Hand-over note: purchasing consortium for public universities and teaching hospitals

They will tender for a small six-axis robot arm, 400 a year. In brain research it holds a magnetic stimulation coil over a target on a seated person's head, just clear of the scalp. Between studies it does ordinary handling work in teaching laboratories.

What the tender will ask:

- Payload 7 kg at the tool flange. Reach 900 mm from the base axis to the wrist centre.
- The base turns at least 150° either way, to serve both sides of a chair.
- At least 250°/s on the first three axes and 500°/s on the last three.
- Return to a taught point within 0.1 mm.
- No more than 50 kg with coil and holder, so that two people can lift it onto its stand.
- The stands exist: four M12 threads on a 175 mm square.
- Tool face to ISO 9409-1-31.5-4-M5, so that later tools can be tendered separately.
- The coil is theirs: 1.1 kg, figure-eight, with a round plastic handle 26 mm in diameter. Staff must be able to turn it about its handle without tools. Its 15 mm lead may hang free.
- The arm's own wiring runs inside, where nobody can catch it. One plug joins the arm to a separate control cabinet. Ten 24 V signal lines must be available on the moving arm for cameras and triggers.
- If the supply fails, the arm stays where it is. After three months unplugged it still knows its position.
- Dry rooms, IP40.
- Their own technicians change any motor with hand tools, with the arm on its stand and its links together.

# The design

**What 7 kg asks of the shoulder and elbow**

The arm stretched level is within about 3 % of the worst static case. The flange is then 400 + 435 + 100 = 935 mm from J2, so the payload alone asks 7 × 9.81 × 0.935 = 64 N m. With the links and their drives I estimate 159 N m at J2 and 69 N m at J3. These two figures choose the largest drives. J1 is vertical and carries no weight in torque, only acceleration.

**An arm on one side, an elbow out of line**

A forked upper arm would be stiff, but for the elbow to swing through it, its cheeks would have to stand more than 114 mm apart. I put the upper arm on one side. Its beam starts 72 mm from the centre plane and the elbow's nose is 57 mm to a side, so it swings past with 15 mm to spare and J3 can run from −205° to +65°.

The J4 line lies 90 mm above J3. That carries the leads over the J3 motor and straight into the forearm. Reach is 60 + 400 + √(435² + 90²) = 904 mm.

**Six drives**

Every axis gets a bought servomotor with a spring brake and a multi-turn encoder, and a bought strain wave reducer whose own bearing carries the next link. Ordinary gears would bring backlash against the 0.1 mm target.

- J2: 750 W is 2.39 N m. Through 100:1 at 75 % efficiency it gives 179 N m, so the joint is rated at 178, against 159 needed. The peak is 433 N m.
- J3: 400 W through 80:1 gives 76 N m, against 69.
- J1: 750 W, limited by its reducer to 118 N m.
- J4, J5 and J6: 150, 100 and 100 W give 25, 17 and 11 N m.

J6 turns its motor fastest: 820°/s ÷ 6 × 50 = 6,830 rpm, under the motor's 7,000.

At J2's peak, eight M10 screws on a 55 mm circle carry 433 / 0.0275 = 15.7 kN between them. At a friction of 0.15 each needs 13 kN of preload, which an M10 gives easily.

**Getting the wiring through the joints**

J1 and J4 have hollow reducers with an acetal tube inside that turns only with the next link, so the leads never touch a spinning shaft. Their motors therefore stand beside the axis, 70 mm away at J1 and 37 mm at J4, and drive by toothed belts.

A hollow reducer at J2 would be the tidy answer, but J1's, of the same size, is rated at only 118 N m against 159, and a motor beside the axis would make the shoulder's drum much wider. J2 and J3 therefore keep solid reducers with the motors directly on them, and the harness doubles back round each reducer between a moulded guide and a liner. The bend rolls as the joint turns. At J3 its radius is only 18 to 22 mm for leads up to 4 mm thick, so each lead is a loose sleeve of fine cores.

At the base, one rectangular connector takes everything. The ten user lines end in a capped socket on top of the elbow.

**A wrist that stays slim**

A J5 motor on its own axis would need 88 mm for its body and 19 mm for the reducer, and the fork is 71 mm wide inside. The J6 motor wants that space too. The J5 motor therefore lies across the forearm, 124 mm behind the axis, with a belt along one cheek. The other cheek carries a hollow trunnion, through which the J6 leads enter after two turns round a spool, which open and close like a clock spring.

The J5 reducer locates the wrist sideways, and the trunnion's bearing floats. Two fixed bearings would fight over every error in the widths of fork and wrist.

**Castings, covers and small pieces at 400 a year**

Six links in A356 aluminium are sand cast, each round one core, with walls of about 6 mm and 1.5° of draft. Die-casting tools suit far larger numbers, and milling such hollow shapes from solid wastes most of the block. Casting asks that all bearing and reducer seats be machined afterwards from a few directions.

The shaped covers are ABS mouldings, mostly 2.5 mm thick, painted. One forearm cover fits both sides, which doubles its number. Loop guides and liners are moulded in PA6. Cable drum and cell cradle are sintered in PA12. Adapters, motor plates and the pulleys of the two hollow shafts are turned or milled from 6061-T6, the other four pulleys are bought, and sheet parts are laser cut.

**Stopping the base**

A steel tongue behind the base meets a rib on the shoulder at 171.5°, through a 5 mm polyurethane pad. The drive's peak pushes with 304 / 0.127 = 2.4 kN. On a tongue about 16 × 20 mm and 35 mm long that is 84 N m / 843 mm³ = 100 MPa, well inside S355. In a full-speed overrun the tongue is meant to bend, take up an estimated 284 J, and be replaced; a trial has to prove it. The other axes rely on the controller's limits.

**Holding the coil**

A saddle on the tool flange and a cap close round the 26 mm handle. A wing screw presses a loose shoe on it, since the bare screw tip would dent the plastic. Slackening the knob lets the coil turn. Exchanging the coil takes a key for the cap's two screws.

The standard tool face has an open 5 mm hole for a tool's own locating pin. The pin that keys the flange to the J6 reducer therefore ends 6 mm down in that hole. If it stood out, every later tool would need a hole for it. The saddle brings its own pin, which reaches 5.5 mm in.

**When the power is off**

The brakes close by spring. At J2 the motor shaft must hold 159 / 100 = 1.6 N m. Two 1.2 Ah lithium cells keep the encoders' turn counts: 2,400 mAh / 0.3 mA = 8,000 h. Each feeds through its own diode, so one can be changed while the other holds the count.

**Building it and getting back in**

The arm goes together from the base outward. The endless belts of J1 and J4 go on before the harness passes through them. Each link pair has two 3 mm holes for a pin gauge at zero, so a repaired axis can be mastered again.

The J2 and J3 motors come out under round caps, J4's through the elbow hatch once the leads above it are eased aside, and J5's under a forearm cover. J1's comes out only from below the foot. J6's drive comes out at the snout, but its plugs lie behind the cable drum, so the trunnion must come off first.

**Check against the brief**

- Payload 7 kg: not shown yet. In the worst position J2 needs about 164 of its 178 N m and J3 71 of its 76, on estimated weights and efficiency. The links have to be weighed, and motor currents and temperatures measured under full load. By the same estimate J3 leaves room for a full load about 70 mm ahead of the flange.
- Reach 900 mm: met, 904 mm.
- Base ±150°: met, ±170°. With the arm turned behind the base, the upper arm would reach the stop block if J2 tipped beyond about 105°, so the controller must stop J2 at 100° there, and not let J1 turn there while J2 is tipped further. The model still lets J2 run to 133° at every J1 angle, so this rule has to be set before release.
- Speeds: met. The slowest are 280°/s at J2 and 550°/s at J4 and J5.
- 0.1 mm: to be tested.
- 50 kg: met. The arm comes to 39 kg, and clamp and coil to an estimated 1.5 kg.
- Stand: met, with four M12 screws on a 175 mm square.
- Tool face: met, with four M5 threads on a 31.5 mm circle and the locating hole open 6 mm deep.
- Coil turned without tools: met.
- Wiring inside, one plug, ten lines: met. The harness's life in the joints is to be tested, above all in the J3 loop and on the J5 spool.
- Holding on power failure: to be tested on the brakes.
- Three months unplugged: met by calculation, even on one cell (4,000 h).
- IP40: to be tested. Cover seams are 0.6 mm, and the joints have seals.
- Motor change on the stand, links together: met for J5 if the wrist is propped first, since the brake leaves with its motor; to be tested for J4, whose motor must pass the leads and takes its brake along, so the wrist needs its prop there too; missed for J1, J2, J3 and J6. J2 and J3 lose their brakes in the same way, and need braces that bolt on outside from link to link at any angle, made for well over 159 and 69 N m. Where these take hold has to be worked out. A warning to brace the arm first is laser marked on the rims of shoulder and elbow under the two round caps, since a forgotten brace would drop the arm. There it shows as soon as a cap is off, while the motor plates lie 166 and 100 mm deep behind the motors. J1 needs a way out through the pedestal's back, and J6 slack in its leads to bring the plugs out at the snout; room for both has to be worked out.

Two trade-offs and one danger remain. A new harness means parting J2 and J3. The J1 and J4 belts encircle the harness, so a new belt means drawing leads back. And nothing senses contact: at J5's rated torque the coil could push with 17 / 0.119 = 143 N, and at peak torque with over twice that. It pushes harder still where J6 brings the coil nearer to the J5 axis. The arm must hold the coil clear of the head and never press it on a person. The arm must sense any touch of the coil and stop, and the cabinet must safely limit speed and joint torque beside a person. The way of sensing and the values of the limits are still to be worked out.

The model that follows has no contact sensing, safe limits or braces yet, and no way out on the stand for the motors of J1 and J6. All of these hold up its release: the contact sensing, limits and braces for people's safety, the rest because the tender asks for it. The rule for J2 behind the base, which isn't set yet, holds up the release too.

design.py (build123d, millimetres) builds the pieces and their assembly, and ends with product, the parts list, where each made piece names the folder of its shop programs. Part 1 of 4:

FILE: design.py
"""Six-axis arm, 7 kg and 900 mm, with a clamp that carries a figure-eight stimulation coil."""

import math
from bisect import bisect
from collections import namedtuple
from functools import cache
from itertools import accumulate

from build123d import *


def polar(r, angle):
    return r * math.cos(math.radians(angle)), r * math.sin(math.radians(angle))


def ring(circle, count, first=None):
    """Points on a bolt circle, half a step off the x axis unless first says otherwise."""
    return [polar(circle / 2, (180 / count if first is None else first) + 360 * k / count) for k in range(count)]


def corners(wide, high, x=0, y=0):
    return [(x + i * wide / 2, y + j * high / 2) for i, j in ((1, 1), (-1, 1), (-1, -1), (1, -1))]


def oblong(wide, high, radius, x=0, y=0):
    return [(*p, radius) for p in corners(wide, high, x, y)]


# ---- Axes. Each link's frame has x forward, y to its left and z up.
J2_FORWARD, J2_HEIGHT = 60, 350
UPPER_ARM = 400
ELBOW_OFFSET = 90
FOREARM = 435
FLANGE_FACE = 100
POSE = {"J1": 90, "J2": -30, "J3": 47.7, "J4": 0, "J5": 72.3, "J6": -11}
RANGE = {"J1": (-170, 170), "J2": (-105, 133), "J3": (-205, 65), "J4": (-190, 190), "J5": (-120, 120), "J6": (-360, 360)}
FRONT = -90  # the base faces -y

# ---- Fits and walls
PLAY = 0.04  # off every pilot and shaft that slips into its bore
PRESS = 0.02  # on bearing seats and the dowel
SHRINK = 0.08  # under the J4 seal's sleeve, which goes on warm
LEAD = 0.5  # lead-in chamfer
EDGE_BREAK = 0.4  # cut on the open edges of the castings' machined faces, and not drawn
WALL = 6
COVER_WALL = 2.5
COVER_FILLET = COVER_WALL / 2  # in the covers' inside corners
RIM_LAND = 0.6  # blunts the slanting rim of the upper arm's top cover
SEAM = 0.6
DRAFT = math.tan(math.radians(1.5))

# ---- Pedestal
FOOT, FOOT_THICK, FOOT_CORNER = 212, 14, 20
FOOT_CROWN = 1.9  # draft of its front and back
FOOT_BOLTS, FOOT_LAND = 175, 75
FOOT_RELIEF, FOOT_RELIEF_DEPTH = 100, 2
FOOT_PINS, FOOT_PIN = [(97, -62), (-97, 62)], (6, 8)  # H7 holes for the stand's round and diamond pin
TABLE_R = 114
PEDESTAL_TOP = 214
PEDESTAL_SIDE = [(FOOT, 0), (FOOT, FOOT_THICK - 3), (101, FOOT_THICK + 2, 3), (106, 182, 60), (TABLE_R, 206, 12), (TABLE_R, PEDESTAL_TOP)]
BOX_WIDE, BOX_BACK, BOX_TOP = 124, 144, 130
HUMP_R, HUMP_TOP = 60, 181  # room for the J1 motor

# ---- Shoulder
TABLE_Z, TABLE_TOP, TABLE_EDGE = 216, 257, 9
DRUM_FACE, DRUM_END = -50, 128
DRUM_SIDE = [(87.5, DRUM_FACE), (88.5, 0), (84, 112, 22), (73, DRUM_END)]
CAP_HIGH = 9
NECK = [(246, -114, 114, 114), (258, -112, 114, 112), (271, -104, 114, 106), (285, -88, 117, 99), (302, -69, 121, 93), (330, -51, 118, 87), (365, -32, 104, 80), (400, 4, 84, 66)]  # height, back, front, half width
NECK_BLEND = 12
SCOOP_ANGLE, SCOOP = -56, [(117, 220), (100.5, 245.5, 30), (73.5, 263), (130, 263)]  # clears the upper arm at the end of J2's range
GUSSET = [(104, TABLE_Z), (131, TABLE_Z), (131, 228, 8), (110, 259), (104, 259)]
GUSSET_WIDE = 18
GUSSET_BACKING = [(86, TABLE_Z), (110, TABLE_Z), (110, 262)]  # a rib inside, twice as wide
PORT_ANGLE, PORT_Z, PORT_SCREWS, PORT_THICK = -101, 241, 32, 3
PORT = [(23, 6, 7), (12, 13, 14), (-12, 13, 14), (-23, 6, 7), (-23, -4, 7), (0, -17, 18), (23, -4, 7)]
ZERO_MARK = (-92, 222)

# ---- Upper arm
ARM_LOW_FACE, ARM_TOP_FACE, ARM_COVER_Y = -51, -67, -135
ARM_HUB = [(ARM_LOW_FACE, 88, 88), (-62, 87.8, 90), (-73, 87.6, 101), (-85, 87.3, 121), (-100, 87, 135), (-117, 86.4, 132), (ARM_COVER_Y, 85.5, 118)]  # y, radius, reach up the beam
ARM_BOW = 7
ARM_HEAD = [(ARM_TOP_FACE, 0, 0, 70), (-100, -3, -2, 68), (ARM_COVER_Y, -12, -10, 58)]  # y, centre from J3, radius
ARM_STATIONS = (90, 160, 230, 300)
# y, radius at J2, front edge and back edge at the stations, centre from J3 and radius of the upper end
ARM_LEVELS = [(-72, 52, (46, 52, 52, 48), (-34, -26, -25, -30), (0, -4, 44)),
              (-76, 67, (60, 64, 62, 56), (-48, -38.5, -37.5, -42), (0, -3, 55)),
              (-86, 80, (76, 74.5, 70, 64), (-59.5, -50, -48, -54), (-3, -3, 63)),
              (-102, 85, (83, 79, 74, 68), (-64, -55, -53, -60), (-5, -5, 65.5)),
              (-120, 84.8, (82.7, 78, 71.5, 65), (-62.5, -53.5, -51.7, -58), (-8, -7, 62)),
              (ARM_COVER_Y, 83.5, (80.5, 75, 66, 58), (-59, -50, -48, -54), (-12, -10, 57))]
ARM_CROWN = [ARM_LEVELS[-1],
             (-147, 72, (73, 68, 59, 49), (-49, -41, -40, -46), (-14, -12, 48)),
             (-156, 59, (62, 60, 50, 35), (-36, -28, -26, -30), (-15, -16, 26))]
PANEL_R, PANEL_HIGH, PANEL_FADE = 51, 3.5, 300
PANEL_SIDES = [[(52, 140), (26, PANEL_FADE)], [(-22, 140), (-21, PANEL_FADE)]]
ARM_CAP_Y = -140
LOW_SEAM, TOP_SEAM = (ARM_COVER_Y, 4, -2, 95), (ARM_CAP_Y, -19, 403, 78)  # y, centre and radius of the covers' seats

# ---- Elbow housing
BARREL_FACE, BARREL_END, BARREL_CAP = -66, 72, 98
BARREL_SIDE = [(70, BARREL_FACE), (71.5, 0), (70, BARREL_END)]
NOSE_END, NOSE_HALF = 231.5, 57
# x, underside, top, half width, fullness
NOSE = [(-58, 8, 32, 20, 2.5), (-50, 0, 58, 32, 2.6), (-35, -10, 83, 42, 2.8), (-10, -25, 106, 50, 3), (20, -34, 123, 55, 3.3), (55, -28, 136, 57, 3.7),
        (90, -10, 143, 57, 4), (125, 10, 146, 57, 4.4), (165, 27, 147, 57, 4.8), (195, 32, 147, 57, 5), (NOSE_END, 33, 147, NOSE_HALF, 5)]
NOSE_BLEND = 8
HATCH_SLOPE, HATCH_OUT, HATCH_LIP = 40, 73, 1

# ---- Forearm, measured from the wrist centre
FORE_ROOT = 234 - FOREARM
FORK_ROOT, FORK_GAP, FORK_Y = -73, 35.5, 41
FORK_HALF = [(FORK_ROOT, 50), (-89, 58), (-40, 70), (75, 70)]  # a ramp leads down into the throat
FORK = [(x, -z) for x, z in FORK_HALF] + FORK_HALF[::-1]
# y, half height at the root, radius at the wrist
FORE_BODY = [(0, 57, 53), (22, 56.1, 52.2), (FORK_Y, 54.6, 51)]
FORE_COVER = [FORE_BODY[-1], (47, 52, 50), (52, 47, 47.5), (55.5, 39, 42), (NOSE_HALF, 28, 33)]

# ---- Wrist
WRIST_R, WRIST_HALF = 48, 34
SNOUT_R, SNOUT_END, SNOUT_BLEND = 33.5, 59, 6

Motor = namedtuple("Motor", "watts frame corner pilot circle screw flange stator brake encoder shaft reach key grams")
M750 = Motor(750, 80, 104, 70, 90, 6, 8, 76, 27, 22, 19, 35, 6, 2900)
M400 = Motor(400, 60, 80, 50, 70, 5, 7, 72, 26, 22, 14, 30, 5, 1600)
M150 = Motor(150, 40, 53, 30, 46, 3, 5, 62, 20, 20, 8, 17, 3, 700)
M100 = Motor(100, 40, 53, 30, 46, 3, 5, 48, 20, 20, 8, 17, 3, 560)
PLUG_HIGH = 5
J5_SHAFT = M100._replace(shaft=6, key=2)  # the end of the J5 reducer's input shaft, with a key to DIN 6885
# A reducer stands on the face of its flange, with a pilot behind and its hub in front; bolt circles are (circle, count, thread).
Reducer = namedtuple("Reducer", "size ratio outside flange body length rear rear_long flange_bolts hub_bolts boss shaft bore grams")
R1 = Reducer(32, 80, 142, 20, 110, 42, 110, 8, (132, 12, 5), (100, 12, 5), 84, 45, 36, 4500)
R2 = Reducer(32, 100, 138, 16, 113, 62, 90, 4, (125, 12, 6), (55, 8, 10), 80, M750.shaft, 0, 3200)
R3 = Reducer(25, 80, 107, 14, 86, 52, 67, 3, (96, 10, 5), (42, 8, 8), 63, M400.shaft, 0, 1500)
R4 = Reducer(20, 50, 90, 14, 70, 34, 76, 6, (84, 12, 3), (62, 8, 4), 48, 30, 21, 1380)
R5 = Reducer(20, 50, 90, 6, 70, 19, 0, 0, (84, 12, 3), (62, 12, 3), 0, 8, 0, 560)
R6 = Reducer(17, 50, 68, 13, 53, 25, 50, 2, (60, 8, 3), (32, 8, 3), 40, M100.shaft, 0, 480)
WAVE_GENERATORS = {17: 42.5, 20: 50, 25: 62, 32: 80.5}  # major axis for each size
BOSS_LONG = 3
Belt = namedtuple("Belt", "pitch length wide small large")
BELT1, BELT4, BELT5 = Belt(5, 340, 12, 40, 40), Belt(3, 177, 6, 28, 40), Belt(3, 351, 6, 28, 40)
HTD = {5: (0.57, 2.16, (1.6, 0.48), 14, 1.5), 3: (0.38, 1.28, (0.91, 0.3), 7, 1)}  # pitch line over the tips, groove depth, root and tip radius, face width, flange
HTD_FLANK = 6
PULLEY_WEB = 3  # it is screwed to the end of a hollow input shaft
BEARINGS = {"618/8": (8, 16, 4), "6810": (50, 65, 7)}
SEAL_WIDE, SEAL_GROOVE = 2.5, 2
J1_SEAL, J2_SEAL, J3_SEAL = 218, 167.5, 131.5  # bores of the face seals
J4_SEAL, J4_SLEEVE = (75, 95, 10), (70, 16)  # the seal runs on a hardened sleeve of this bore and length
ORINGS = {R2: 2, R3: 2, R6: 1.5}  # cord
J5_SEAL = (R5.shaft, 12, 3)
J5_FLANGE_RING, J5_HUB_RING, J5_CORD, J5_GROOVE = 75, 53, 1, (1.5, 0.75)  # O-rings on both faces of the J5 reducer; width and depth of their grooves
SHEET = 2
SPIGOT = 2.5
MOTOR_PLATES = {R2: (110, 82, 102), R3: (83, 63.5, 75)}  # outside, pilot that lets the wave generator pass, screw circle

# ---- Inside the pedestal
J1_FACE = 226
DECK_TOP = J1_FACE - R1.length
DECK_UNDER, DECK_PAD_R, DECK_UNDER_R = DECK_TOP - 9, 62, 88
PEDESTAL_ROOM_R = 96
J1_MOTOR_Z, J1_PLATE_THICK, J1_TEETH_Z = 137, 8, 152
J1_POST_FACE, J1_POST_WIDE = J1_MOTOR_Z + J1_PLATE_THICK, 14
J1_POSTS = corners(96, 23, 0, 53.5)
J1_TONGUE, J1_TAKE_UP = 46, 2  # the motor plate's rear edge, and its travel each way
J1_WASHER = (5.3, 10, 1)
FLOOR_PLATE, FLOOR_RECESS = 200, 5
MOTOR_NOTCH = (88, 114)
FLOOR_LUGS = [polar(90, a) for a in (20, 160, 230, 310)]
BOX_MID, BOX_WINDOW, BOX_RIM = 67, 96, 10
BOX_SCREWS, BOX_SPLIT = 108, 68.5  # the connector plate lies below the split, and the battery lid above
SOCKET_Z, SOCKET_CUT, SOCKET_HOLES = 44, (65, 35), (83, 32)  # Han 10 B bulkhead housing
BOARD_AT, BOARD, BOARD_HOLES, BOARD_THICK, STANDOFF = (22, 92), (46, 40), (38, 32), 1.6, 8
BOARD_SOCKETS = [(-15, 7), (-15, -3), (0, -14)]  # two cells, and the backup pairs of the six encoders
CRADLE_AT, CRADLE_HOLES, CELL, CELL_PAD = (-25, 92), [(0, 16.5), (0, -16.5)], (14.5, 25), 1
STANDOFF_D, CLINCH_D = 4.2, 5.4  # shanks of the self-clinching M3 standoffs and M4 nuts
STOP_ANGLE, BUFFER = RANGE["J1"][1] + 1.5, (11, 18, 5)  # where the shoulder's gusset meets a buffer; its length, height and thickness
STOP_NOSE, STOP_ROOT, STOP_BACK = (120.5, 147.5), 163, 181  # from the J1 axis: the taper of the tongue, its root, and the block's back
STOP_FEET, STOP_GAP, STOP_WIDE, STOP_HIGH = (134, 158), 40, 82, 20  # the tongue bends in the gap between the feet
STOP_SCREWS, BRACKET_WIDE = [(30, 144), (-30, 144)], 88
STOP_BRACKET = [(85, PEDESTAL_TOP), (STOP_FEET[1], PEDESTAL_TOP), (STOP_FEET[1], 190), (106, 166), (85, 166)]

# ---- Inside the shoulder and the upper arm
TABLE_FLOOR = 12
J2_WALL, J2_BORE, J2_PILOT, J2_ADAPTER = 14, 112, 111.9, (12, 12)  # from the seat to the reducer, and back to the motor
DRUM_MOUTH, DRUM_RIM, DRUM_CAP_SCREWS = 116, 10, 130
J2_SLOT = (75.5, 270, 26, 11)  # radius, angle, span, width
J2_WEB = DRUM_FACE - J2_ADAPTER[0] - R2.length
WEB_PILOT = 2.5
ARM_RECESS, J3_SPOT = (-11, UPPER_ARM - 10, 46.5), 57
HEAD_FLOOR, HEAD_FLOOR_THICK = -116, 12
# The pockets for the loop liners are milled with the reducers' pilots, and leave them 0.5 or more all round
J2_POCKET, J2_POCKET_CORNER = 163.5, 3
J3_POCKET = [(ARM_TOP_FACE, 0, 0, 66.2), (-100, -2, -1.5, 63), (HEAD_FLOOR, -5, -4, 59)]  # y, centre from J3, radius
J2_WINDOW, BEAM_WINDOW, J3_WINDOW = (63, 305, 40, 24), oblong(40, 34, 12, 12, 68), (47.5, 255, 44, 16)  # to the harness, under the covers
TOP_CLIP_ANGLE, TOP_CLIP_LEDGE = 262, 7

# ---- Inside the elbow housing
J3_FACE, J3_WALL, J3_BORE, J3_ADAPTER = -38.5, 12, 84, (8, 10)
J3_WEB, J3_WEB_THICK = J3_FACE - J3_ADAPTER[0] - R3.length, 10
J3_SLOT = (59, 216, 22, 10)
BARREL_MOUTH, BARREL_RIM, BARREL_CAP_SCREWS = 110, 8, 122
NOSE_WALL = 5
HATCH_WINDOW = oblong(112, 73, 32, 54.5)  # its ends cut the sloping wall back to a blunt lip
TOP_PORT, BELT_PORT, PORT_THREAD = (104, 143.5), (58, 156, 60), (20, 1.5)  # for the user socket, and to gauge the J4 belt below the bracket's leg
PORT_SPOT, USER_SOCKET_LONG = 36, 16
J4_FACE, J4_WALL, J4_MOTOR_X, PLATE_THICK = 177, 9, 149, 5
J4_LEGS = [(i * 26, z) for i in (1, -1) for z in (-9.5, -17)]
J4_TAKE_UP, SMALL_WASHER = 1.5, (3.2, 7, 0.5)
SMALL_TEETH = 9  # from the motor's face to its pulley's teeth

# ---- Inside the forearm and the wrist
J4_HUB = J4_FACE + R4.length - FOREARM
FORE_ROOM = (-187, -79)
CLIP_RIB, CLIP_AHEAD = (16, 8, -4), 9.5  # a rib on the root wall: length, thickness, top; its clip stands ahead of the hub screws' heads
THROAT = (66, 68)
COVER_POST = 21  # two posts land on the motor plate, so that a hand can't press the cover onto the pulley
J5_FLOOR, J5_FACE, J5_MOTOR_Y = 20.5, 22.5, 36
INPUT_BEARINGS, END_FLOAT = (J5_FACE, 37.2), 0.1  # the inner faces of the bearings on either side of the J5 wave generator
J5_PLATE, J5_PLATE_SCREWS = (46, 96), (24, 86)
LEFT_BORE, RIGHT_BORE, CHEEK_DISC, CHEEK_DISC_THICK, CHEEK_PILOT = R5.outside + 1, 76, 95, 3.5, 4
LEFT_SCREWS, RIGHT_SCREWS = [polar(51, 125 + 22 * k) for k in range(6)], ring(88, 6)
FORE_COVER_SCREWS, FORE_COVER_TIP = [(-194, 46), (-194, -46), (-63, 44), (-63, -44)], [(42, 0)]
WRIST_SEAT, WRIST_RECESS = (BEARINGS["6810"][1] - PRESS, BEARINGS["6810"][2]), (62, 12)
WRIST_BOSS, WRIST_BOSS_R = (22, 9), 26.5  # two bosses under the recess take the cable drum and the earth lug
J6_BORE, J6_ADAPTER = 55, (6, 2)
# Cable tubes: outside, bore, flange, length. Both clear the pulleys' screw heads by 1.5, and the forearm's bore centres the flange at J4
TUBES = {R1: (32, 28, 62, 86), R4: (17, 14, R4.boss - 0.1, 60)}
TUBE_FLANGE, TUBE_SCREWS = 3, {R1: 54, R4: 36}

# ---- What holds the harness
LACING_BAR, BUNDLE = (22, 5), 8  # a cast bar, and the thickness of what is tied to it
LACING_HEAD, LACING_WAIST = (28, 5), 7  # the tie lies in a waist between the bar's root and its head
ARM_CLIP, FORE_CLIP, WRIST_CLIP = (12, 13, 4), (8, 11, 4), (6.4, 9, 3)  # bore, a little under the bundle; from there to the screw; thread
LINING = 1.5  # wall of the moulded guides and liners
J2_GUIDE = [(R2.outside / 2 + 0.55, 0), (R2.outside / 2 + 0.2, 35), (R2.body / 2 + 0.7, 51), (R2.body / 2 + 0.4, 70)]  # inner side
J3_GUIDE, J3_GUIDE_FLANGE = [(R3.body / 2 + 0.5, 0), (R3.body / 2 + 0.2, 28.5)], 127
J2_LINER = [(-52.5, 0, 0, 81.1), (J2_WEB + 3.5, 0, 0, 80.4), (J2_WEB, 0, 0, 77.8)]  # y, centre, outer radius
J3_LINER = [(-68.5, 0, 0, 65.3), (-100, -2, -1.5, 62.4), (HEAD_FLOOR, -5, -4, 58.3)]
J2_GATE, J3_GATE = (80, 40, 20), (302, 38, 16)  # the way through a liner into the beam: angle, width, height
CABLE_DRUM, SPOOL = (41, 44, 4.5, 22.5), (27, 30, 21, 31.5)  # the drum's sleeve and its spool: bore, outside, and their ends over the wrist's recess
DRUM_NOTCH, DRUM_TIE, DRUM_STRIP = 35, -38, 9.5  # angles, and the width that the leads take side by side
LOOP_RIM, LOOP_GATE = (70, 9), (115, 42, 8)  # the trunnion's rim round the J5 loop: bore and height; angle, span and width of the way in
LOOP_INNER, LOOP_PITCH = 17, 4.8
LUG_END = (14, 0, 2.2)

# ---- Tool flange, ISO 9409-1-31.5-4-M5
FLANGE_D, FLANGE_RECESS, FLANGE_CIRCLE, FLANGE_PIN = 40, (20, 6), 31.5, 5
FLANGE_THICK = FLANGE_FACE - SNOUT_END - J6_ADAPTER[0] - R6.length
FLANGE_RIM = (FLANGE_D - PLAY / 2) / 2  # the middle of h8
FLANGE_PILOT = (14, 2)
FLANGE_HOLE, FLANGE_SUNK = 3.2, 5.8  # holes to ISO 273 fine keep the M3 heads off their counterbores, which leave 0.8 to the M5 holes
DOWEL_LONG, DOWEL_OUT, SADDLE_DOWEL_OUT = 10, -6, 4.5  # ends over the tool face: one pin keys the flange to the reducer and leaves the hole open for a tool's own, such as the saddle's

# ---- Clamp and coil
CLAMP_D, CLAMP_SKIRT, CLAMP_SPLIT, CLAMP_CAP = 53, 11, 18, 27
CLAMP_SCREWS = [(19.5, 0), (-19.5, 0)]
HANDLE, HANDLE_PLAY = 26, 0.2
SHOE_D, SHOE_LOW, SHOE_TOP = 28, 10, 17  # from the handle's axis
SHOE_GUIDES, SHOE_GUIDE, SHOE_TRAVEL = [(5, 9), (-5, -9)], (4, 6, 3, 4), 2  # shoulder screws: diameter, length, thread and its length
KNOB_THREAD, KNOB_STUD = 8, 12
KNOB_FLUTES = (55, 24)  # circle and diameter of two finger flutes, through which a key reaches the cap's screws
COIL_AT, COIL_LOBE, COIL_APART, COIL_THICK, COIL_EYE, COIL_ROLL = 119, 82, 78, 16, 25, 33
COIL_LEAD = [((15, 25, 480), (-0.8, 0.4, -0.45)), ((-115, 215, 255), (-0.15, 0.3, -1)), ((-185, 360, -7), (-0.5, 0.87, 0))]  # it hangs free, and these points only draw its curve


# ---- Sketches and features
def along_x(x=0, y=0, z=0, way=1):
    return Plane((x, y, z), x_dir=(0, 1, 0), z_dir=(way, 0, 0))


def along_y(y=0, x=0, z=0, way=-1):
    return Plane((x, y, z), x_dir=(1, 0, 0), z_dir=(0, way, 0))


def along_z(z=0, x=0, y=0, way=1):
    return Plane((x, y, z), x_dir=(1, 0, 0), z_dir=(0, 0, way))


def spun(plane, angle):
    return Plane(plane.origin, plane.x_dir.rotate(Axis((0, 0, 0), plane.z_dir), angle), plane.z_dir)


def radial(plane, height, radius):
    return Plane(plane.from_local_coords((radius, 0, height)), plane.z_dir, plane.x_dir)


def facing(angle, radius, z):
    """A plane on the turntable's rim that looks outward."""
    return Plane((*polar(radius, angle), z), x_dir=(*polar(1, angle + 90), 0), z_dir=(*polar(1, angle), 0))


def outline(points, plane=Plane.XY):
    """A polygon; a third number rounds that corner."""
    with BuildSketch() as sketch:
        add(Face(Wire.make_polygon([p[:2] for p in points])))
        for x, y, radius in (p for p in points if len(p) > 2):
            fillet(sketch.vertices().sort_by_distance((x, y, 0))[0], radius)
    return plane * sketch.sketch.face()


def prism(points, plane, depth, mode=Mode.ADD):
    return extrude(outline(points, plane), abs(depth), dir=plane.z_dir * math.copysign(1, depth), mode=mode)


def turned(profile, plane=Plane.XY, mode=Mode.ADD):
    """Revolves (radius, height) points about the plane's normal."""
    return revolve(outline(profile, Plane(plane.origin, plane.x_dir, -plane.y_dir)), Axis(plane.origin, plane.z_dir), mode=mode)


def closed(side):
    return [(0, side[0][1]), *side, (0, side[-1][1])]


def band(bore, outside, low, high):
    return [(bore / 2, low), (outside / 2, low), (outside / 2, high), (bore / 2, high)]


def pegs(plane, points, d, depth, mode=Mode.ADD):
    with BuildSketch(plane) as sketch:
        with Locations(*points):
            Circle(d / 2)
    return extrude(sketch.sketch, depth, mode=mode)


def seat(plane, d, depth):
    """A bore into the face on that plane, with its lead-in."""
    turned(closed([(d / 2, -depth), (d / 2, -LEAD), (d / 2 + LEAD, 0)]), plane, Mode.SUBTRACT)


def slots(plane, points, length, width, depth, rotation=0):
    with BuildSketch(plane) as sketch:
        with Locations(*points):
            SlotOverall(length, width, rotation=rotation)
    extrude(sketch.sketch, depth, mode=Mode.SUBTRACT)


def arc_slot(plane, radius, angle, span, width, depth, mode=Mode.ADD):
    with BuildSketch(plane) as sketch:
        SlotArc(Edge.make_three_point_arc(*(polar(radius, angle + k * span / 2) for k in (-1, 0, 1))), width)
    extrude(sketch.sketch, depth, dir=plane.z_dir, mode=mode)


def pitch_r(belt, teeth):
    return teeth * belt.pitch / 2 / math.pi


def centres(belt):
    """The distance between a belt's two pulleys."""
    small, large = pitch_r(belt, belt.small), pitch_r(belt, belt.large)
    free = belt.length - math.pi * (small + large)
    return round((free + math.sqrt(free ** 2 - 8 * (large - small) ** 2)) / 4, 1)


def section(x, y0, y1, z0, z1, above, below):
    """An outline across x, widest at z = 0, whose halves lean in by the draft; a fullness of 2 is an ellipse and 6 nearly a square."""
    y, half, edges = (y0 + y1) / 2, (y1 - y0) / 2, []
    for high, power in ((z1, above), (z0, below)):
        lean = DRAFT * abs(high)
        turns = [k * math.pi / 400 for k in range(401)]
        rise = [math.sin(t) ** (2 / power) if 0 < k < 400 else 0 for k, t in enumerate(turns)]
        fine = [Vector(x, y + (half - lean * r) * math.copysign(abs(math.cos(t)) ** (2 / power), math.cos(t)), high * r) for t, r in zip(turns, rise)]
        run = [0, *accumulate((b - a).length for a, b in zip(fine, fine[1:]))]
        spots = [(bisect(run, s := run[-1] * k / 16) - 1, s) for k in range(1, 16)]
        points = [fine[0], *(fine[i] + (fine[i + 1] - fine[i]) * ((s - run[i]) / (run[i + 1] - run[i])) for i, s in spots), fine[-1]]
        ways = [Vector(0, -lean, way * high).normalized() * (run[-1] / 16) for way in (1, -1)]
        edges.append(Edge.make_spline(points, ways, parameters=list(range(17)), scale=False))
    return Wire(edges)


def flowing(rows, plane, count=14):
    """A smooth solid through rows of section(), lofted at even steps on curves that never overshoot them."""
    steps = [math.hypot(b[0] - a[0], max(abs(v - u) for u, v in zip(a[1:5], b[1:5]))) for a, b in zip(rows, rows[1:])]
    rates = [[(v - u) / h for u, v in zip(a, b)] for a, b, h in zip(rows, rows[1:], steps)]
    slopes = [rates[0], *([2 * p * q / (p + q) if p * q > 0 else 0 for p, q in zip(a, b)] for a, b in zip(rates, rates[1:])), rates[-1]]
    wires = []
    for i in range(count):
        s, k = i * sum(steps) / (count - 1), 0
        while k < len(steps) - 1 and s > steps[k]:
            s, k = s - steps[k], k + 1
        t, h = s / steps[k], steps[k]
        row = [(1 + 2 * t) * (1 - t) ** 2 * a + t * (1 - t) ** 2 * h * p + t * t * (3 - 2 * t) * b + t * t * (t - 1) * h * q
               for a, b, p, q in zip(rows[k], rows[k + 1], slopes[k], slopes[k + 1])]
        wires.append(plane * section(*row))
    return Solid.make_loft(wires)


def inset(rows, wall):
    """The rows of the room inside a wall."""
    out = []
    for k, row in enumerate(rows):
        a, b = rows[max(k - 1, 0)], rows[min(k + 1, len(rows) - 1)]
        out.append((row[0], *(row[i] + wall * math.hypot(1, (b[i] - a[i]) / (b[0] - a[0])) * (1 if i % 2 else -1) for i in range(1, 5)), *row[5:]))
    return out


def arm_outline(level, wall=0, lift=0):
    """The upper arm's outline at one level: round about J2, a waist, and round again at the elbow."""
    def points(way, y, low, fronts, backs, top, wall):
        x, z, r = top
        return [*(polar(low - wall, way * a - 90) for a in range(0, 91, 30)), *((edge - way * wall, s) for edge, s in zip(fronts if way > 0 else backs, ARM_STATIONS)),
                *((x + u, UPPER_ARM + z + v) for u, v in (polar(r - wall, 90 - way * a) for a in range(90, -1, -30)))]
    edges = []
    for way in (1, -1):
        model = points(way, *ARM_CROWN[1], 0)
        run = [0, *accumulate(math.dist(a, b) for a, b in zip(model, model[1:]))]
        ends = [(way * (level[1] - wall) / ARM_CROWN[1][1], 0, 0), (-way * (level[4][2] - wall) / ARM_CROWN[1][4][2], 0, 0)]
        edges.append(Edge.make_spline([(x, level[0] + lift, z) for x, z in points(way, *level, wall)], ends, parameters=run, scale=False))
    return Face(Wire(edges))


def hub_outline(y, radius, reach):
    """The J2 hub at one level: round below, and drawn out into the beam above."""
    with BuildSketch(along_y(y).rotated((0, ARM_BOW, 0))) as sketch:
        with BuildLine():
            CenterArc((0, 0), radius, 180, 180)
            Bezier((radius, 0), (radius, 2 * reach), (-radius, 2 * reach), (-radius, 0), weights=[3, 1, 1, 3])
        make_face()
    return sketch.sketch.face()


def panel_outline():
    (front, back), r = PANEL_SIDES, PANEL_R
    with BuildSketch(along_y(ARM_CROWN[2][0])) as sketch:
        with BuildLine():
            ThreePointArc(polar(r, 165), (0, -r), polar(r, -6))
            ThreePointArc(polar(r, -6), *front)
            Line(front[1], back[1])
            ThreePointArc(*back[::-1], polar(r, 165))
        make_face()
    return sketch.sketch.face()


def fore_outline(y, root, tip, start=FORE_ROOT):
    """The forearm's outline at one level: it tapers from its root to the round cheek."""
    angle = math.degrees(math.atan2(root, start) - math.acos(tip / math.hypot(root, start)))
    with BuildSketch(along_y(y)) as sketch:
        with BuildLine():
            Polyline(polar(tip, angle), (start, root), (start, -root), polar(tip, -angle))
            ThreePointArc(polar(tip, -angle), (tip, 0), polar(tip, angle))
        make_face()
    return sketch.sketch.face()


def cover_field(y, x, z, radius, gap=0, under=0, lean=DRAFT):
    """The room over a cover's seat, a gap inside its seam."""
    return turned(closed([(radius - gap, 0), (radius - gap - 40 * lean, 40)]), spun(along_y(y + under, x, z), math.copysign(90, z)), Mode.PRIVATE)


# ---- Where the drives sit, each in the frame of its link
J1_MOTOR_Y, J4_MOTOR_Z, J5_MOTOR_X = centres(BELT1), ELBOW_OFFSET - centres(BELT4), -centres(BELT5)
DRUM_AXIS = along_y(0, J2_FORWARD, J2_HEIGHT, 1)
J1_UNIT, J1_MOTOR = along_z(J1_FACE, way=-1), along_z(J1_MOTOR_Z, 0, J1_MOTOR_Y)
J2_SEAT, J3_SEAT, J6_SEAT = along_y(DRUM_FACE, J2_FORWARD, J2_HEIGHT), along_y(J3_FACE), along_x(SNOUT_END)
J2_UNIT, J2_MOTOR = J2_SEAT.offset(J2_ADAPTER[0]), J2_SEAT.offset(-J2_ADAPTER[1])
J3_UNIT, J3_MOTOR = J3_SEAT.offset(J3_ADAPTER[0]), spun(J3_SEAT.offset(-J3_ADAPTER[1]), 180)
J6_UNIT, J6_MOTOR = J6_SEAT.offset(J6_ADAPTER[0]), spun(J6_SEAT.offset(-J6_ADAPTER[1]), -90)
J4_UNIT, J4_MOTOR = along_x(J4_FACE, 0, ELBOW_OFFSET), spun(along_x(J4_MOTOR_X, 0, J4_MOTOR_Z), 180)
J5_UNIT, J5_MOTOR = along_y(J5_FACE, way=1), spun(along_y(J5_MOTOR_Y, J5_MOTOR_X, way=1), -90)
ARM_MOUTH, J2_HUB, J3_HUB = along_y(ARM_LOW_FACE, way=1), along_y(J2_WEB), along_y(J3_WEB, 0, UPPER_ARM)
HEAD, BARREL = along_y(HEAD_FLOOR, 0, UPPER_ARM), along_y(BARREL_FACE)
J5_SEAT, DRUM_SEAT = along_y(J5_FLOOR, way=1), along_y(WRIST_RECESS[1] - WRIST_HALF)
ELBOW_PORTS = along_z(TOP_PORT[1], TOP_PORT[0]), along_y(*BELT_PORT, 1)
BOX_FACE = Plane((0, BOX_BACK, 0), x_dir=(-1, 0, 0), z_dir=(0, 1, 0))
CRADLE = along_y(BOX_BACK, *CRADLE_AT)
PORT_FACE = facing(PORT_ANGLE, TABLE_R + 0.5, PORT_Z)
HATCH = Plane.XY.rotated((0, -HATCH_SLOPE, 0)).offset(HATCH_OUT)
LEFT_SIDE, RIGHT_SIDE = along_y(FORK_Y, way=1), along_y(-FORK_Y)
TOOL = along_x(FLANGE_FACE)
# Where a tie lies on its lacing bar: z runs along the bundle, and y toward it
TIES = {"base": Plane((-57, -48, SOCKET_Z), (0, 0, 1), (0, 1, 0)),
        "shoulder": spun(along_y(-29, J2_FORWARD, J2_HEIGHT - J2_SLOT[0] - 5.7, 1), 180),
        "elbow": spun(along_y(J3_FACE + J3_WALL + 7, *polar(J3_SLOT[0] - 6, J3_SLOT[1]), 1), 270 - J3_SLOT[1])}
WRIST_TIE = Plane(DRUM_SEAT.from_local_coords((*polar(SPOOL[0] / 2, DRUM_TIE), SPOOL[2] + DRUM_STRIP / 2)), (0, 1, 0), spun(DRUM_SEAT, DRUM_TIE).y_dir)
LUG_TURNS = {"base earth": -125, "arm earth": 210, "forearm earth": 180, "wrist earth": 104}
# Each axis has a pair of holes, one on either link
ZERO_HOLE = (3, 2.2)
ZERO_HOLES = {"base": [facing(ZERO_MARK[0] + FRONT, TABLE_R, 208)],
              "shoulder": [facing(ZERO_MARK[0], TABLE_R, ZERO_MARK[1]), radial(spun(J2_SEAT, 135), -6.5, DRUM_SIDE[0][0])],
              "upper arm": [radial(spun(along_y(ARM_LOW_FACE), 135), 6.5, ARM_HUB[0][1]), radial(spun(along_y(ARM_TOP_FACE, 0, UPPER_ARM), 165), 6.5, ARM_HEAD[0][3] + 0.4)],
              "elbow": [radial(spun(BARREL, 165), -6.5, BARREL_SIDE[0][0]), along_z(NOSE[-1][1], NOSE_END - 6, way=-1)],
              "forearm": [along_z(-FORE_BODY[0][1], FORE_ROOT + 5.5, way=-1), along_z(-FORE_BODY[-1][2], 0, -(FORK_Y + FORK_GAP) / 2, -1)],
              "wrist": [along_z(-WRIST_R, 0, 14 - (FORK_Y + FORK_GAP) / 2, -1), along_z(-SNOUT_R, SNOUT_END - 7, way=-1)],
              "flange": [along_y(-FLANGE_D / 2, 0, -FLANGE_THICK / 2)]}

# ---- Screws; the black cap screws are of class 12.9
PITCH = {3: 0.5, 4: 0.7, 5: 0.8, 6: 1, 8: 1.25, 10: 1.5, 12: 1.75}
CLEAR = {3: 3.4, 4: 4.5, 5: 5.5, 6: 6.6, 8: 9, 10: 11, 12: 13.5}
HEADS = {"ISO4762": {3: (5.5, 3, 2.5), 4: (7, 4, 3), 5: (8.5, 5, 4), 6: (10, 6, 5), 8: (13, 8, 6), 10: (16, 10, 8), 12: (18, 12, 10)},
         "ISO7380": {3: (5.7, 1.65, 2), 4: (7.6, 2.2, 2.5), 5: (9.5, 2.75, 3)}, "ISO10642": {3: (6.72, 1.86, 2)}, "ISO4026": {3: (3, 0, 1.5), 5: (5, 0, 2.5)}}
# plane: the face of the tapped part, looking toward the heads; grip: from there to under the heads
Bolts = namedtuple("Bolts", "body plane points d length grip norm", defaults=["ISO4762"])


def flange_ring(unit):
    return ring(*unit.flange_bolts[:2])


def hub_ring(unit):
    return ring(*unit.hub_bolts[:2])


def shaft_ring(unit):
    return ring((unit.shaft + unit.bore) / 2, 6)


def tube_ring(unit):
    return ring(TUBE_SCREWS[unit], 2, 0)


def motor_bolts(body, place, motor, length):
    return Bolts(body, place.reverse(), ring(motor.circle, 4), motor.screw, length, motor.flange)


def box_bolts(side):
    """The screws of the connector plate (-1) or the battery lid (1)."""
    return Bolts("base", BOX_FACE, [(i * BOX_SCREWS / 2, z) for z in (BOX_SPLIT + 7.5 * side, BOX_MID + side * BOX_SCREWS / 2) for i in (1, -1)], 4, 10, SHEET, "ISO7380")


def set_screw(body, plane, height, radius, d, length):
    return Bolts(body, radial(plane, height, radius), [(0, 0)], d, length, length, "ISO4026")


SHAFT_FLAT = 0.8
CAM_END = 2  # the wave generator's floor, which a screw holds against the motor shaft
CAM_SUNK = 0.2  # its cam runs this far inside the rim of the flexible cup, under the teeth
J1_PULLEY, J1_PULLEY_HUB = along_z(J1_TEETH_Z), 13
J4_PULLEY, J4_PULLEY_HUB = along_x(J4_MOTOR_X + SMALL_TEETH, 0, ELBOW_OFFSET), 5.5
J4_LEG_HIGH = J4_FACE - R4.rear_long - J4_MOTOR_X
SCREWS = {
    "foot": Bolts("base", Plane.XY, corners(FOOT_BOLTS, FOOT_BOLTS), 12, 30, FOOT_THICK + 1.5),
    "floor": Bolts("base", along_z(FLOOR_RECESS, way=-1), [(x, -y) for x, y in FLOOR_LUGS], 4, 10, SHEET, "ISO7380"),
    "box": box_bolts(-1),
    "lid": box_bolts(1),
    "socket": Bolts("base", BOX_FACE.offset(SHEET), corners(*SOCKET_HOLES, 0, SOCKET_Z), 4, 10, 5),
    "board": Bolts("base", along_y(BOX_BACK + SHEET - STANDOFF), corners(*BOARD_HOLES, *BOARD_AT), 3, 6, BOARD_THICK, "ISO7380"),
    "cradle": Bolts("base", CRADLE.offset(STANDOFF - SHEET), CRADLE_HOLES, 3, 6, 2, "ISO7380"),
    "base earth": Bolts("base", along_z(DECK_UNDER, way=-1), [(-35, 58)], 4, 10, 1, "ISO7380"),
    "stop": Bolts("base", along_z(PEDESTAL_TOP), STOP_SCREWS, 10, 35, STOP_HIGH),
    "J1 hub": Bolts("base", along_z(DECK_TOP, way=-1), hub_ring(R1), 5, 16, DECK_TOP - DECK_UNDER),
    "J1 plate": Bolts("base", along_z(J1_POST_FACE, way=-1), [(x, -y) for x, y in J1_POSTS], 5, 20, J1_PLATE_THICK + J1_WASHER[2]),
    "J1 tension": Bolts("base", along_y(J1_MOTOR_Y + J1_TONGUE, 0, J1_MOTOR_Z + J1_PLATE_THICK / 2, 1), [(0, 0)], 4, 20, HUMP_R - 1 - J1_TONGUE),
    "J1 motor": motor_bolts("base", J1_MOTOR, M750, 16),
    "J1 flange": Bolts("shoulder", J1_UNIT, flange_ring(R1), 5, 30, R1.flange),
    "J1 tube": Bolts("shoulder", along_z(J1_FACE + R1.rear_long), tube_ring(R1), 3, 8, TUBE_FLANGE),
    "port": Bolts("shoulder", PORT_FACE, [(i * PORT_SCREWS / 2, 2) for i in (1, -1)], 4, 10, PORT_THICK, "ISO7380"),
    "J2 flange": Bolts("shoulder", J2_SEAT, flange_ring(R2), 6, 40, J2_ADAPTER[0] + R2.flange),
    "J2 motor": motor_bolts("shoulder", J2_MOTOR, M750, 16),
    "J2 plate": Bolts("shoulder", J2_SEAT.offset(-SPIGOT).reverse(), ring(MOTOR_PLATES[R2][2], 4, 15), 4, 16, J2_ADAPTER[1] - SPIGOT),
    "drum cap": Bolts("shoulder", DRUM_AXIS.offset(DRUM_END), ring(DRUM_CAP_SCREWS, 4), 4, 10, 2.5),
    "J2 guide": Bolts("shoulder", J2_SEAT, [polar(75, a) for a in (60, 330)], 3, 8, LINING, "ISO7380"),
    "J2 hub": Bolts("upper arm", J2_HUB, hub_ring(R2), 10, 25, J2_WEB - ARM_COVER_Y),
    "J3 hub": Bolts("upper arm", J3_HUB, hub_ring(R3), 8, 20, J3_WEB_THICK),
    "low cover": Bolts("upper arm", along_y(ARM_COVER_Y), [(-30, 77), (48, 67)], 4, 25, 17),
    "low cover end": Bolts("upper arm", along_y(ARM_COVER_Y), [(-10, -68)], 4, 20, 11),
    "top cover": Bolts("upper arm", along_y(ARM_CAP_Y), [(-28, 435), (27, 356), (-39, 338)], 4, 10, 4),
    "low clip": Bolts("upper arm", along_y(ARM_COVER_Y), [(42, 4)], 4, 6, 1, "ISO7380"),
    "top clip": Bolts("upper arm", HEAD.offset(TOP_CLIP_LEDGE), [polar(J3_WINDOW[0] + ARM_CLIP[1], TOP_CLIP_ANGLE)], 4, 6, 1, "ISO7380"),
    "arm earth": Bolts("upper arm", along_y(ARM_COVER_Y), [polar(76, 30)], 4, 10, 1, "ISO7380"),
    "J2 liner": Bolts("upper arm", J2_HUB.reverse(), [polar(72, -a) for a in (0, 115)], 3, 8, LINING, "ISO7380"),
    "J3 liner": Bolts("upper arm", HEAD.reverse(), [polar(45, -a) for a in (75, 340)], 3, 8, LINING, "ISO7380"),
    "J3 guide": Bolts("elbow", BARREL, [polar(59.5, a) for a in (5, 255)], 3, 8, LINING, "ISO7380"),
    "J3 flange": Bolts("elbow", J3_SEAT, flange_ring(R3), 5, 30, J3_ADAPTER[0] + R3.flange),
    "J3 motor": motor_bolts("elbow", J3_MOTOR, M400, 14),
    "J3 plate": Bolts("elbow", J3_SEAT.offset(-SPIGOT).reverse(), ring(MOTOR_PLATES[R3][2], 4, 15), 3, 12, J3_ADAPTER[1] - SPIGOT),
    "barrel cap": Bolts("elbow", along_y(BARREL_END, way=1), ring(BARREL_CAP_SCREWS, 4), 4, 25, 17),
    "hatch": Bolts("elbow", HATCH, [(-1.5, 0), (111, 0)], 3, 8, 3),
    "J4 flange": Bolts("elbow", J4_UNIT, flange_ring(R4), 3, 20, R4.flange),
    "J4 bracket": Bolts("elbow", J4_UNIT.offset(-R4.rear_long).reverse(), [(y, -z) for y, z in J4_LEGS], 3, 30, J4_LEG_HIGH + SMALL_WASHER[2]),
    "J4 motor": motor_bolts("elbow", J4_MOTOR, M150, 10),
    "J4 hub": Bolts("forearm", along_x(J4_HUB), hub_ring(R4), 4, 45, FORE_ROOM[0] - J4_HUB),
    "J4 tube": Bolts("forearm", along_x(J4_HUB + BOSS_LONG), tube_ring(R4), 3, 8, TUBE_FLANGE),
    "forearm clip": Bolts("forearm", along_y(-CLIP_RIB[1] / 2), [(FORE_ROOM[0] + CLIP_AHEAD, -FORE_CLIP[1])], 4, 10, 1, "ISO7380"),
    "throat": Bolts("forearm", along_x(FORK_ROOT), [(0, 42), (0, -42)], 3, 6, SHEET, "ISO7380"),

    "J5 plate": Bolts("forearm", along_y(J5_MOTOR_Y, J5_MOTOR_X, way=1), corners(*J5_PLATE_SCREWS), 3, 12, PLATE_THICK + SMALL_WASHER[2]),
    "J5 motor": motor_bolts("forearm", J5_MOTOR, M100, 10),
    "J5 hub": Bolts("forearm", J5_UNIT.offset(R5.length), hub_ring(R5), 3, 10, FORK_Y + CHEEK_DISC_THICK - J5_FACE - R5.length, "ISO10642"),
    "left cheek": Bolts("forearm", LEFT_SIDE, LEFT_SCREWS, 3, 8, CHEEK_DISC_THICK, "ISO7380"),
    "right cheek": Bolts("forearm", RIGHT_SIDE, RIGHT_SCREWS, 3, 8, CHEEK_DISC_THICK, "ISO7380"),
    "wrist clip": Bolts("forearm", RIGHT_SIDE, [(-62, 21)], 3, 6, 1, "ISO7380"),
    "forearm earth": Bolts("forearm", RIGHT_SIDE, [(-62, -10)], 4, 6, 1, "ISO7380"),
    "left cover": Bolts("forearm", LEFT_SIDE, FORE_COVER_SCREWS, 3, 16, 10.5),
    "left cover tip": Bolts("forearm", LEFT_SIDE, FORE_COVER_TIP, 3, 16, 10.5),
    "right cover": Bolts("forearm", RIGHT_SIDE, FORE_COVER_SCREWS + FORE_COVER_TIP, 3, 16, 10.5),
    "J5 flange": Bolts("wrist", J5_SEAT, flange_ring(R5)[1:-1], 3, 14, J5_FACE - J5_FLOOR + R5.flange),
    "J5 inner plate": Bolts("wrist", J5_UNIT, [flange_ring(R5)[k] for k in (0, -1)], 3, 8, R5.flange),  # these two end in the plate, over the J6 motor
    "cable drum": Bolts("wrist", DRUM_SEAT, ring(2 * WRIST_BOSS_R, 2, 76), 3, 8, 2.5, "ISO7380"),
    "wrist earth": Bolts("wrist", DRUM_SEAT, [polar(WRIST_BOSS_R, LUG_TURNS["wrist earth"] + 180)], 4, 10, 1, "ISO7380"),
    "J6 flange": Bolts("wrist", J6_SEAT, flange_ring(R6), 3, 20, J6_ADAPTER[0] + R6.flange - 5),
    "J6 motor": motor_bolts("wrist", J6_MOTOR, M100, 10),
    "J6 hub": Bolts("flange", TOOL.offset(-FLANGE_THICK), hub_ring(R6), 3, 12, FLANGE_THICK - 3.5),
    "saddle": Bolts("flange", TOOL, ring(FLANGE_CIRCLE, 4), 5, 10, 3, "ISO7380"),
    "clamp": Bolts("flange", TOOL.offset(CLAMP_SPLIT), CLAMP_SCREWS, 4, 25, 17),
    "J1 motor pulley": set_screw("J1 rotor", J1_MOTOR, J1_TEETH_Z - J1_MOTOR_Z + HTD[5][3] / 2, M750.shaft / 2, 5, 8),
    "J1 pulley": Bolts("J1 input", J1_PULLEY.offset(PULLEY_WEB).reverse(), shaft_ring(R1), 3, 8, PULLEY_WEB),
    "J4 motor pulley": set_screw("J4 rotor", J4_MOTOR, SMALL_TEETH + HTD[3][3] / 2, M150.shaft / 2, 3, 4),
    "J4 pulley": Bolts("J4 input", J4_PULLEY.offset(PULLEY_WEB).reverse(), shaft_ring(R4), 3, 8, PULLEY_WEB),
    "J5 motor pulley": set_screw("J5 rotor", J5_MOTOR, SMALL_TEETH + HTD[3][3] / 2, M100.shaft / 2, 3, 4),
    "J5 pulley": set_screw("J5 input", along_y(J5_MOTOR_Y, way=1), SMALL_TEETH + HTD[3][3] / 2, J5_SHAFT.shaft / 2 - SHAFT_FLAT, 3, 4),
    "J2 cam": Bolts("J2 rotor", J2_MOTOR.offset(M750.reach), [(0, 0)], 5, 16, CAM_END),
    "J3 cam": Bolts("J3 rotor", J3_MOTOR.offset(M400.reach), [(0, 0)], 5, 16, CAM_END),
    "J6 cam": Bolts("J6 rotor", J6_MOTOR.offset(M100.reach), [(0, 0)], 3, 8, CAM_END, "ISO7380"),  # its low head clears the floor of the short cup
}


def depths(bolts):
    """How deep a blind hole for these screws is tapped and drilled."""
    thread = math.ceil(2 * (bolts.length - bolts.grip + 1.5 * PITCH[bolts.d])) / 2
    return thread, thread + math.ceil(4 * PITCH[bolts.d]) / 2


def tapped(name, through=0, plane=None):
    bolts = SCREWS[name]
    plane, (thread, drill) = plane or bolts.plane, depths(bolts)
    pegs(plane, bolts.points, bolts.d, -(through or thread), Mode.SUBTRACT)
    if not through:
        pegs(plane, bolts.points, bolts.d - PITCH[bolts.d], -drill, Mode.SUBTRACT)


def cleared(name, counterbore=0, plane=None):
    bolts = SCREWS[name]
    plane = plane or bolts.plane
    pegs(plane, bolts.points, CLEAR[bolts.d], bolts.grip, Mode.SUBTRACT)
    if counterbore:
        pegs(plane.offset(bolts.grip), bolts.points, counterbore, 20, Mode.SUBTRACT)


# ---- The outer bodies, from which castings and covers are cut
NOSE_ROWS = [(x, low, high, -half, half, n, n) for x, low, high, half, n in NOSE]


@cache
def pedestal_skin():
    with BuildPart() as part:
        side = [(FOOT / 2, -FOOT / 2, FOOT_CORNER), (FOOT / 2, FOOT / 2, FOOT_CORNER), (0, FOOT / 2 + FOOT_CROWN, 400)]
        turned(closed(PEDESTAL_SIDE), spun(Plane.XY, 90))
        with BuildSketch():
            Circle(FOOT + 1)
            add(outline(side + [(-x, -y, r) for x, y, r in side]), mode=Mode.SUBTRACT)
        extrude(amount=2 * FOOT_THICK, mode=Mode.SUBTRACT)
        fillet(part.faces().filter_by(GeomType.CONE).sort_by(Axis.Z)[0].edges().filter_by(lambda e: e.geom_type not in (GeomType.LINE, GeomType.CIRCLE)), 1.5)
        prism([(BOX_WIDE / 2, 0), (BOX_WIDE / 2, BOX_TOP, 10), (0, BOX_TOP + 2), (-BOX_WIDE / 2, BOX_TOP, 10), (-BOX_WIDE / 2, 0)], along_y(BOX_BACK), 100)
        turned(closed([(HUMP_R, BOX_TOP - 12), (HUMP_R, HUMP_TOP - 3, 9)])[:-1] + [(0, HUMP_TOP)], spun(along_z(0, 0, J1_MOTOR_Y), -90))
        crown = DRAFT * BRACKET_WIDE / 2
        crowned = [(y + crown, z - crown * (z < PEDESTAL_TOP)) for y, z in STOP_BRACKET]
        loft([outline(STOP_BRACKET if i else crowned, along_x(i * BRACKET_WIDE / 2)) for i in (-1, 0, 1)], ruled=True)
    return part.part


def scoop(wall=0):
    side = [(r - 0.7 * wall, z - 0.7 * wall, *radius) for r, z, *radius in SCOOP]
    add(prism(side, facing(SCOOP_ANGLE - 90, -80, 0), 160, Mode.PRIVATE).split(along_y(DRUM_FACE + wall)), mode=Mode.SUBTRACT)


def neck(wall=0):
    ovals = []
    for z, back, front, half in NECK:
        back, front = back + 1.3 * wall, front - wall
        with BuildSketch(along_z(z, (back + front) / 2)) as sketch:
            Ellipse((front - back) / 2, half - 1.15 * wall)
        ovals.append(sketch.sketch.wire())
    return Solid.make_loft(ovals)


@cache
def shoulder_skin():
    with BuildPart() as part:
        add(neck())
        turned(closed([(DRUM_SIDE[0][0] - 2, 3 * DRUM_FACE), *DRUM_SIDE[1:]]), DRUM_AXIS.rotated((0, 90, 0)))
        fillet(part.edges(Select.NEW), NECK_BLEND)
        split(bisect_by=along_y(DRUM_FACE), keep=Keep.BOTTOM)
        shelf = turned([(0, NECK[0][0]), (TABLE_R, NECK[0][0]), (TABLE_R, TABLE_TOP - 2, TABLE_EDGE), (0, TABLE_TOP + 2)], mode=Mode.PRIVATE)
        add(shelf.split(along_y(DRUM_FACE)))
        turned(closed([(TABLE_R, TABLE_Z), (TABLE_R, NECK[0][0])]))
        scoop()
        prism(GUSSET, along_y(GUSSET_WIDE / 2), GUSSET_WIDE)
    return part.part


@cache
def arm_crown(wall=0):
    """The bevelled outer side of the upper arm with its raised panel; with a wall, the room under it."""
    with BuildPart() as part:
        loft([arm_outline(ARM_CROWN[0], wall, 0.4 * wall), arm_outline(ARM_CROWN[1], 0.7 * wall, 0.7 * wall), arm_outline(ARM_CROWN[2], 0.3 * wall, wall)])
        panel = extrude(panel_outline(), PANEL_HIGH + 1, taper=45, mode=Mode.PRIVATE)
        add(Pos(0, wall) * panel.split(Plane((0, ARM_CROWN[2][0], PANEL_FADE - 10), z_dir=(0, PANEL_FADE, -PANEL_HIGH))))
    return part.part


def head_circles(levels, wall=0):
    return [Wire.make_circle(r - wall, along_y(y, x, UPPER_ARM + z).rotated((0, -90, 0))) for y, x, z, r in levels]


@cache
def arm_skin(stock=0):
    with BuildPart() as part:
        loft([arm_outline(level) for level in ARM_LEVELS])
        add(arm_crown())
        for seam in (LOW_SEAM, TOP_SEAM):
            add(cover_field(*seam, stock, -stock, -DRAFT if stock else 0), mode=Mode.SUBTRACT)
        loft([hub_outline(*level) for level in ARM_HUB])
        add(Solid.make_loft(head_circles(ARM_HEAD)))
    return part.part


@cache
def elbow_skin():
    with BuildPart() as part:
        turned(closed(BARREL_SIDE), along_y(way=1).rotated((0, 120, 0)))
        add(flowing(NOSE_ROWS, Plane.XZ))
        fillet(part.edges(Select.NEW), NOSE_BLEND)
    return part.part


@cache
def forearm_skin():
    with BuildPart() as part:
        loft([fore_outline(*level) for level in FORE_BODY])
        mirror(about=Plane.XZ)
    return part.part


@cache
def wrist_skin():
    with BuildPart() as part:
        turned(closed([(WRIST_R + 1 - k, k * WRIST_HALF) for k in (-2, 2)]), along_y().rotated((0, 180, 0)))
        pegs(along_x(), [(0, 0)], 2 * SNOUT_R, SNOUT_END)
        fillet(part.edges(Select.NEW), SNOUT_BLEND)
        pegs(along_y(), [(0, 0)], 4 * SNOUT_END, WRIST_HALF, Mode.INTERSECT)
        mirror(about=Plane.XZ)
    return part.part


# ---- The rooms inside the castings
def lacing_bar(body, back):
    (waist, thick), (wide, head), end = LACING_BAR, LACING_HEAD, LACING_WAIST / 2
    half = [(wide / 2, -back), (wide / 2, -end), (waist / 2, -end), (waist / 2, end), (wide / 2, end), (wide / 2, end + head, 2)]
    tie = TIES[body]
    prism(half + [(-x, *rest) for x, *rest in half[::-1]], Plane(tie.origin, tie.x_dir, -tie.y_dir), thick, Mode.SUBTRACT)


def j1_posts():
    (x, back), _, (_, front), _ = J1_POSTS
    return [oblong(J1_POST_WIDE, back - front + J1_POST_WIDE, J1_POST_WIDE / 2 - 0.1, i * x, (back + front) / 2) for i in (1, -1)]


@cache
def pedestal_room():
    with BuildPart() as part:
        turned(closed([(PEDESTAL_ROOM_R, -5), (PEDESTAL_ROOM_R + 3.5, DECK_UNDER - 8, 6), (DECK_UNDER_R, DECK_UNDER)]), spun(Plane.XY, 90))
        turned(closed([(HUMP_R - 5, 100), (HUMP_R - 5, HUMP_TOP - 8, 6)]), spun(along_z(0, 0, J1_MOTOR_Y), -90))
        prism(oblong(BOX_WIDE - 2 * WALL, BOX_TOP - 16, 6, 0, BOX_MID), along_y(BOX_BACK - BOX_RIM), 80)
        prism(oblong(BOX_WINDOW, BOX_WINDOW, 5, 0, BOX_MID), along_y(BOX_BACK + 5), 20)
        prism(oblong(MOTOR_NOTCH[0], 60, 8, 0, MOTOR_NOTCH[1] - 30), along_z(-5), 20)
        for x, y in FLOOR_LUGS:
            prism(oblong(30, 16, 7.9, 97), spun(along_z(-5), math.degrees(math.atan2(y, x))), 20, Mode.SUBTRACT)
        lacing_bar("base", 36)
        for post in j1_posts():
            prism(post, along_z(J1_POST_FACE), DECK_TOP - J1_POST_FACE, Mode.SUBTRACT)
        pegs(along_z(DECK_UNDER - 1), [(0, 0)], R1.boss - 5, 12)
        turned(closed([(DECK_PAD_R, DECK_TOP), (100, DECK_TOP + 2, 6), (107, PEDESTAL_TOP - 7), (107, PEDESTAL_TOP + 5)]))
    return part.part


@cache
def shoulder_room():
    with BuildPart() as part:
        add(neck(WALL))
        turned(closed([(82, DRUM_FACE), (82.5, 0), (78, DRUM_END - DRUM_RIM, 12)]), spun(DRUM_AXIS, 90))
        split(bisect_by=along_y(DRUM_FACE + J2_WALL), keep=Keep.BOTTOM)
        floor = J1_FACE + TABLE_FLOOR
        turned(closed([(R1.rear / 2 - 2.5, TABLE_Z - 5), (R1.rear / 2 - 2.5, floor), (79, floor, 4), (82, TABLE_Z + 8, 4), (TABLE_R - 7, TABLE_Z + 8, 4), (TABLE_R - 7, TABLE_TOP - 8, 5)]))
        scoop(WALL)
        pegs(DRUM_AXIS.offset(DRUM_END + 5), [(0, 0)], DRUM_MOUTH, -20)
        pegs(J2_SEAT.offset(5), [(0, 0)], J2_BORE - 5, -25)
        arc_slot(J2_SEAT.offset(5), *J2_SLOT, -25)
        lacing_bar("shoulder", 9)
        prism(GUSSET_BACKING, along_y(GUSSET_WIDE), 2 * GUSSET_WIDE, Mode.SUBTRACT)
    return part.part


def beam_room(station, z):
    """The room in the upper arm's beam, a wall inside the levels at one station."""
    levels = [(ARM_LEVELS[0], 2, -WALL), (ARM_LEVELS[2], WALL, -3), (ARM_LEVELS[3], WALL, 0), (ARM_LEVELS[5], WALL, 2), (ARM_CROWN[2], 1, WALL)]
    narrow = 0 if z in ARM_STATIONS else 4
    return outline([(level[2][station] - wall - narrow, level[0] + lift) for level, wall, lift in levels]
                   + [(level[3][station] + wall, level[0] + lift) for level, wall, lift in levels[::-1]], along_z(z))


@cache
def arm_room(stock=0):
    """With stock, the room as it is cored, before the two pockets are milled."""
    with BuildPart() as part:
        places = [(0, 40), *enumerate(ARM_STATIONS), (3, UPPER_ARM - 45)]
        loft([beam_room(k, z) for k, z in places], ruled=True)
        pegs(J2_HUB, [(0, 0)], 206, 50, Mode.SUBTRACT)
        pegs(along_y(HEAD_FLOOR), [ARM_RECESS[:2]], 144, 60, Mode.SUBTRACT)
        turned(closed([(J2_POCKET / 2 - stock, 5 - J2_WEB + ARM_LOW_FACE), (J2_POCKET / 2 - 1.5 * stock, 0, J2_POCKET_CORNER)]), spun(J2_HUB.reverse(), -90))
        add(Solid.make_loft(head_circles(J3_POCKET, stock), ruled=True))
        turned(closed([(R2.boss / 2 + 8, 0), (R2.boss / 2 + 5, -WEB_PILOT)]), J2_HUB, Mode.SUBTRACT)
        turned(closed([(R3.boss / 2 + 6.5, J3_WEB - HEAD_FLOOR), (R3.boss / 2 + 5, -WEB_PILOT)]), J3_HUB, Mode.SUBTRACT)
        prism(BEAM_WINDOW, J2_HUB.offset(-1), 18)
        arc_slot(J2_HUB.offset(-1), *J2_WINDOW, 18)
    return part.part


@cache
def arm_recess():
    with BuildPart() as part:
        turned(closed([(ARM_RECESS[2] - 1, 0), (ARM_RECESS[2], 28)]), along_y(HEAD_FLOOR - HEAD_FLOOR_THICK, *ARM_RECESS[:2]))
        turned(closed([(J3_SPOT / 2 + 0.5, 2), (J3_SPOT / 2 + 1.5, 25)]), J3_HUB.offset(J3_WEB_THICK))
        turned(closed([(7.5, 0), (6, 50)]), along_y(HEAD_FLOOR, *SCREWS["top cover"].points[0]), Mode.SUBTRACT)
    return part.part
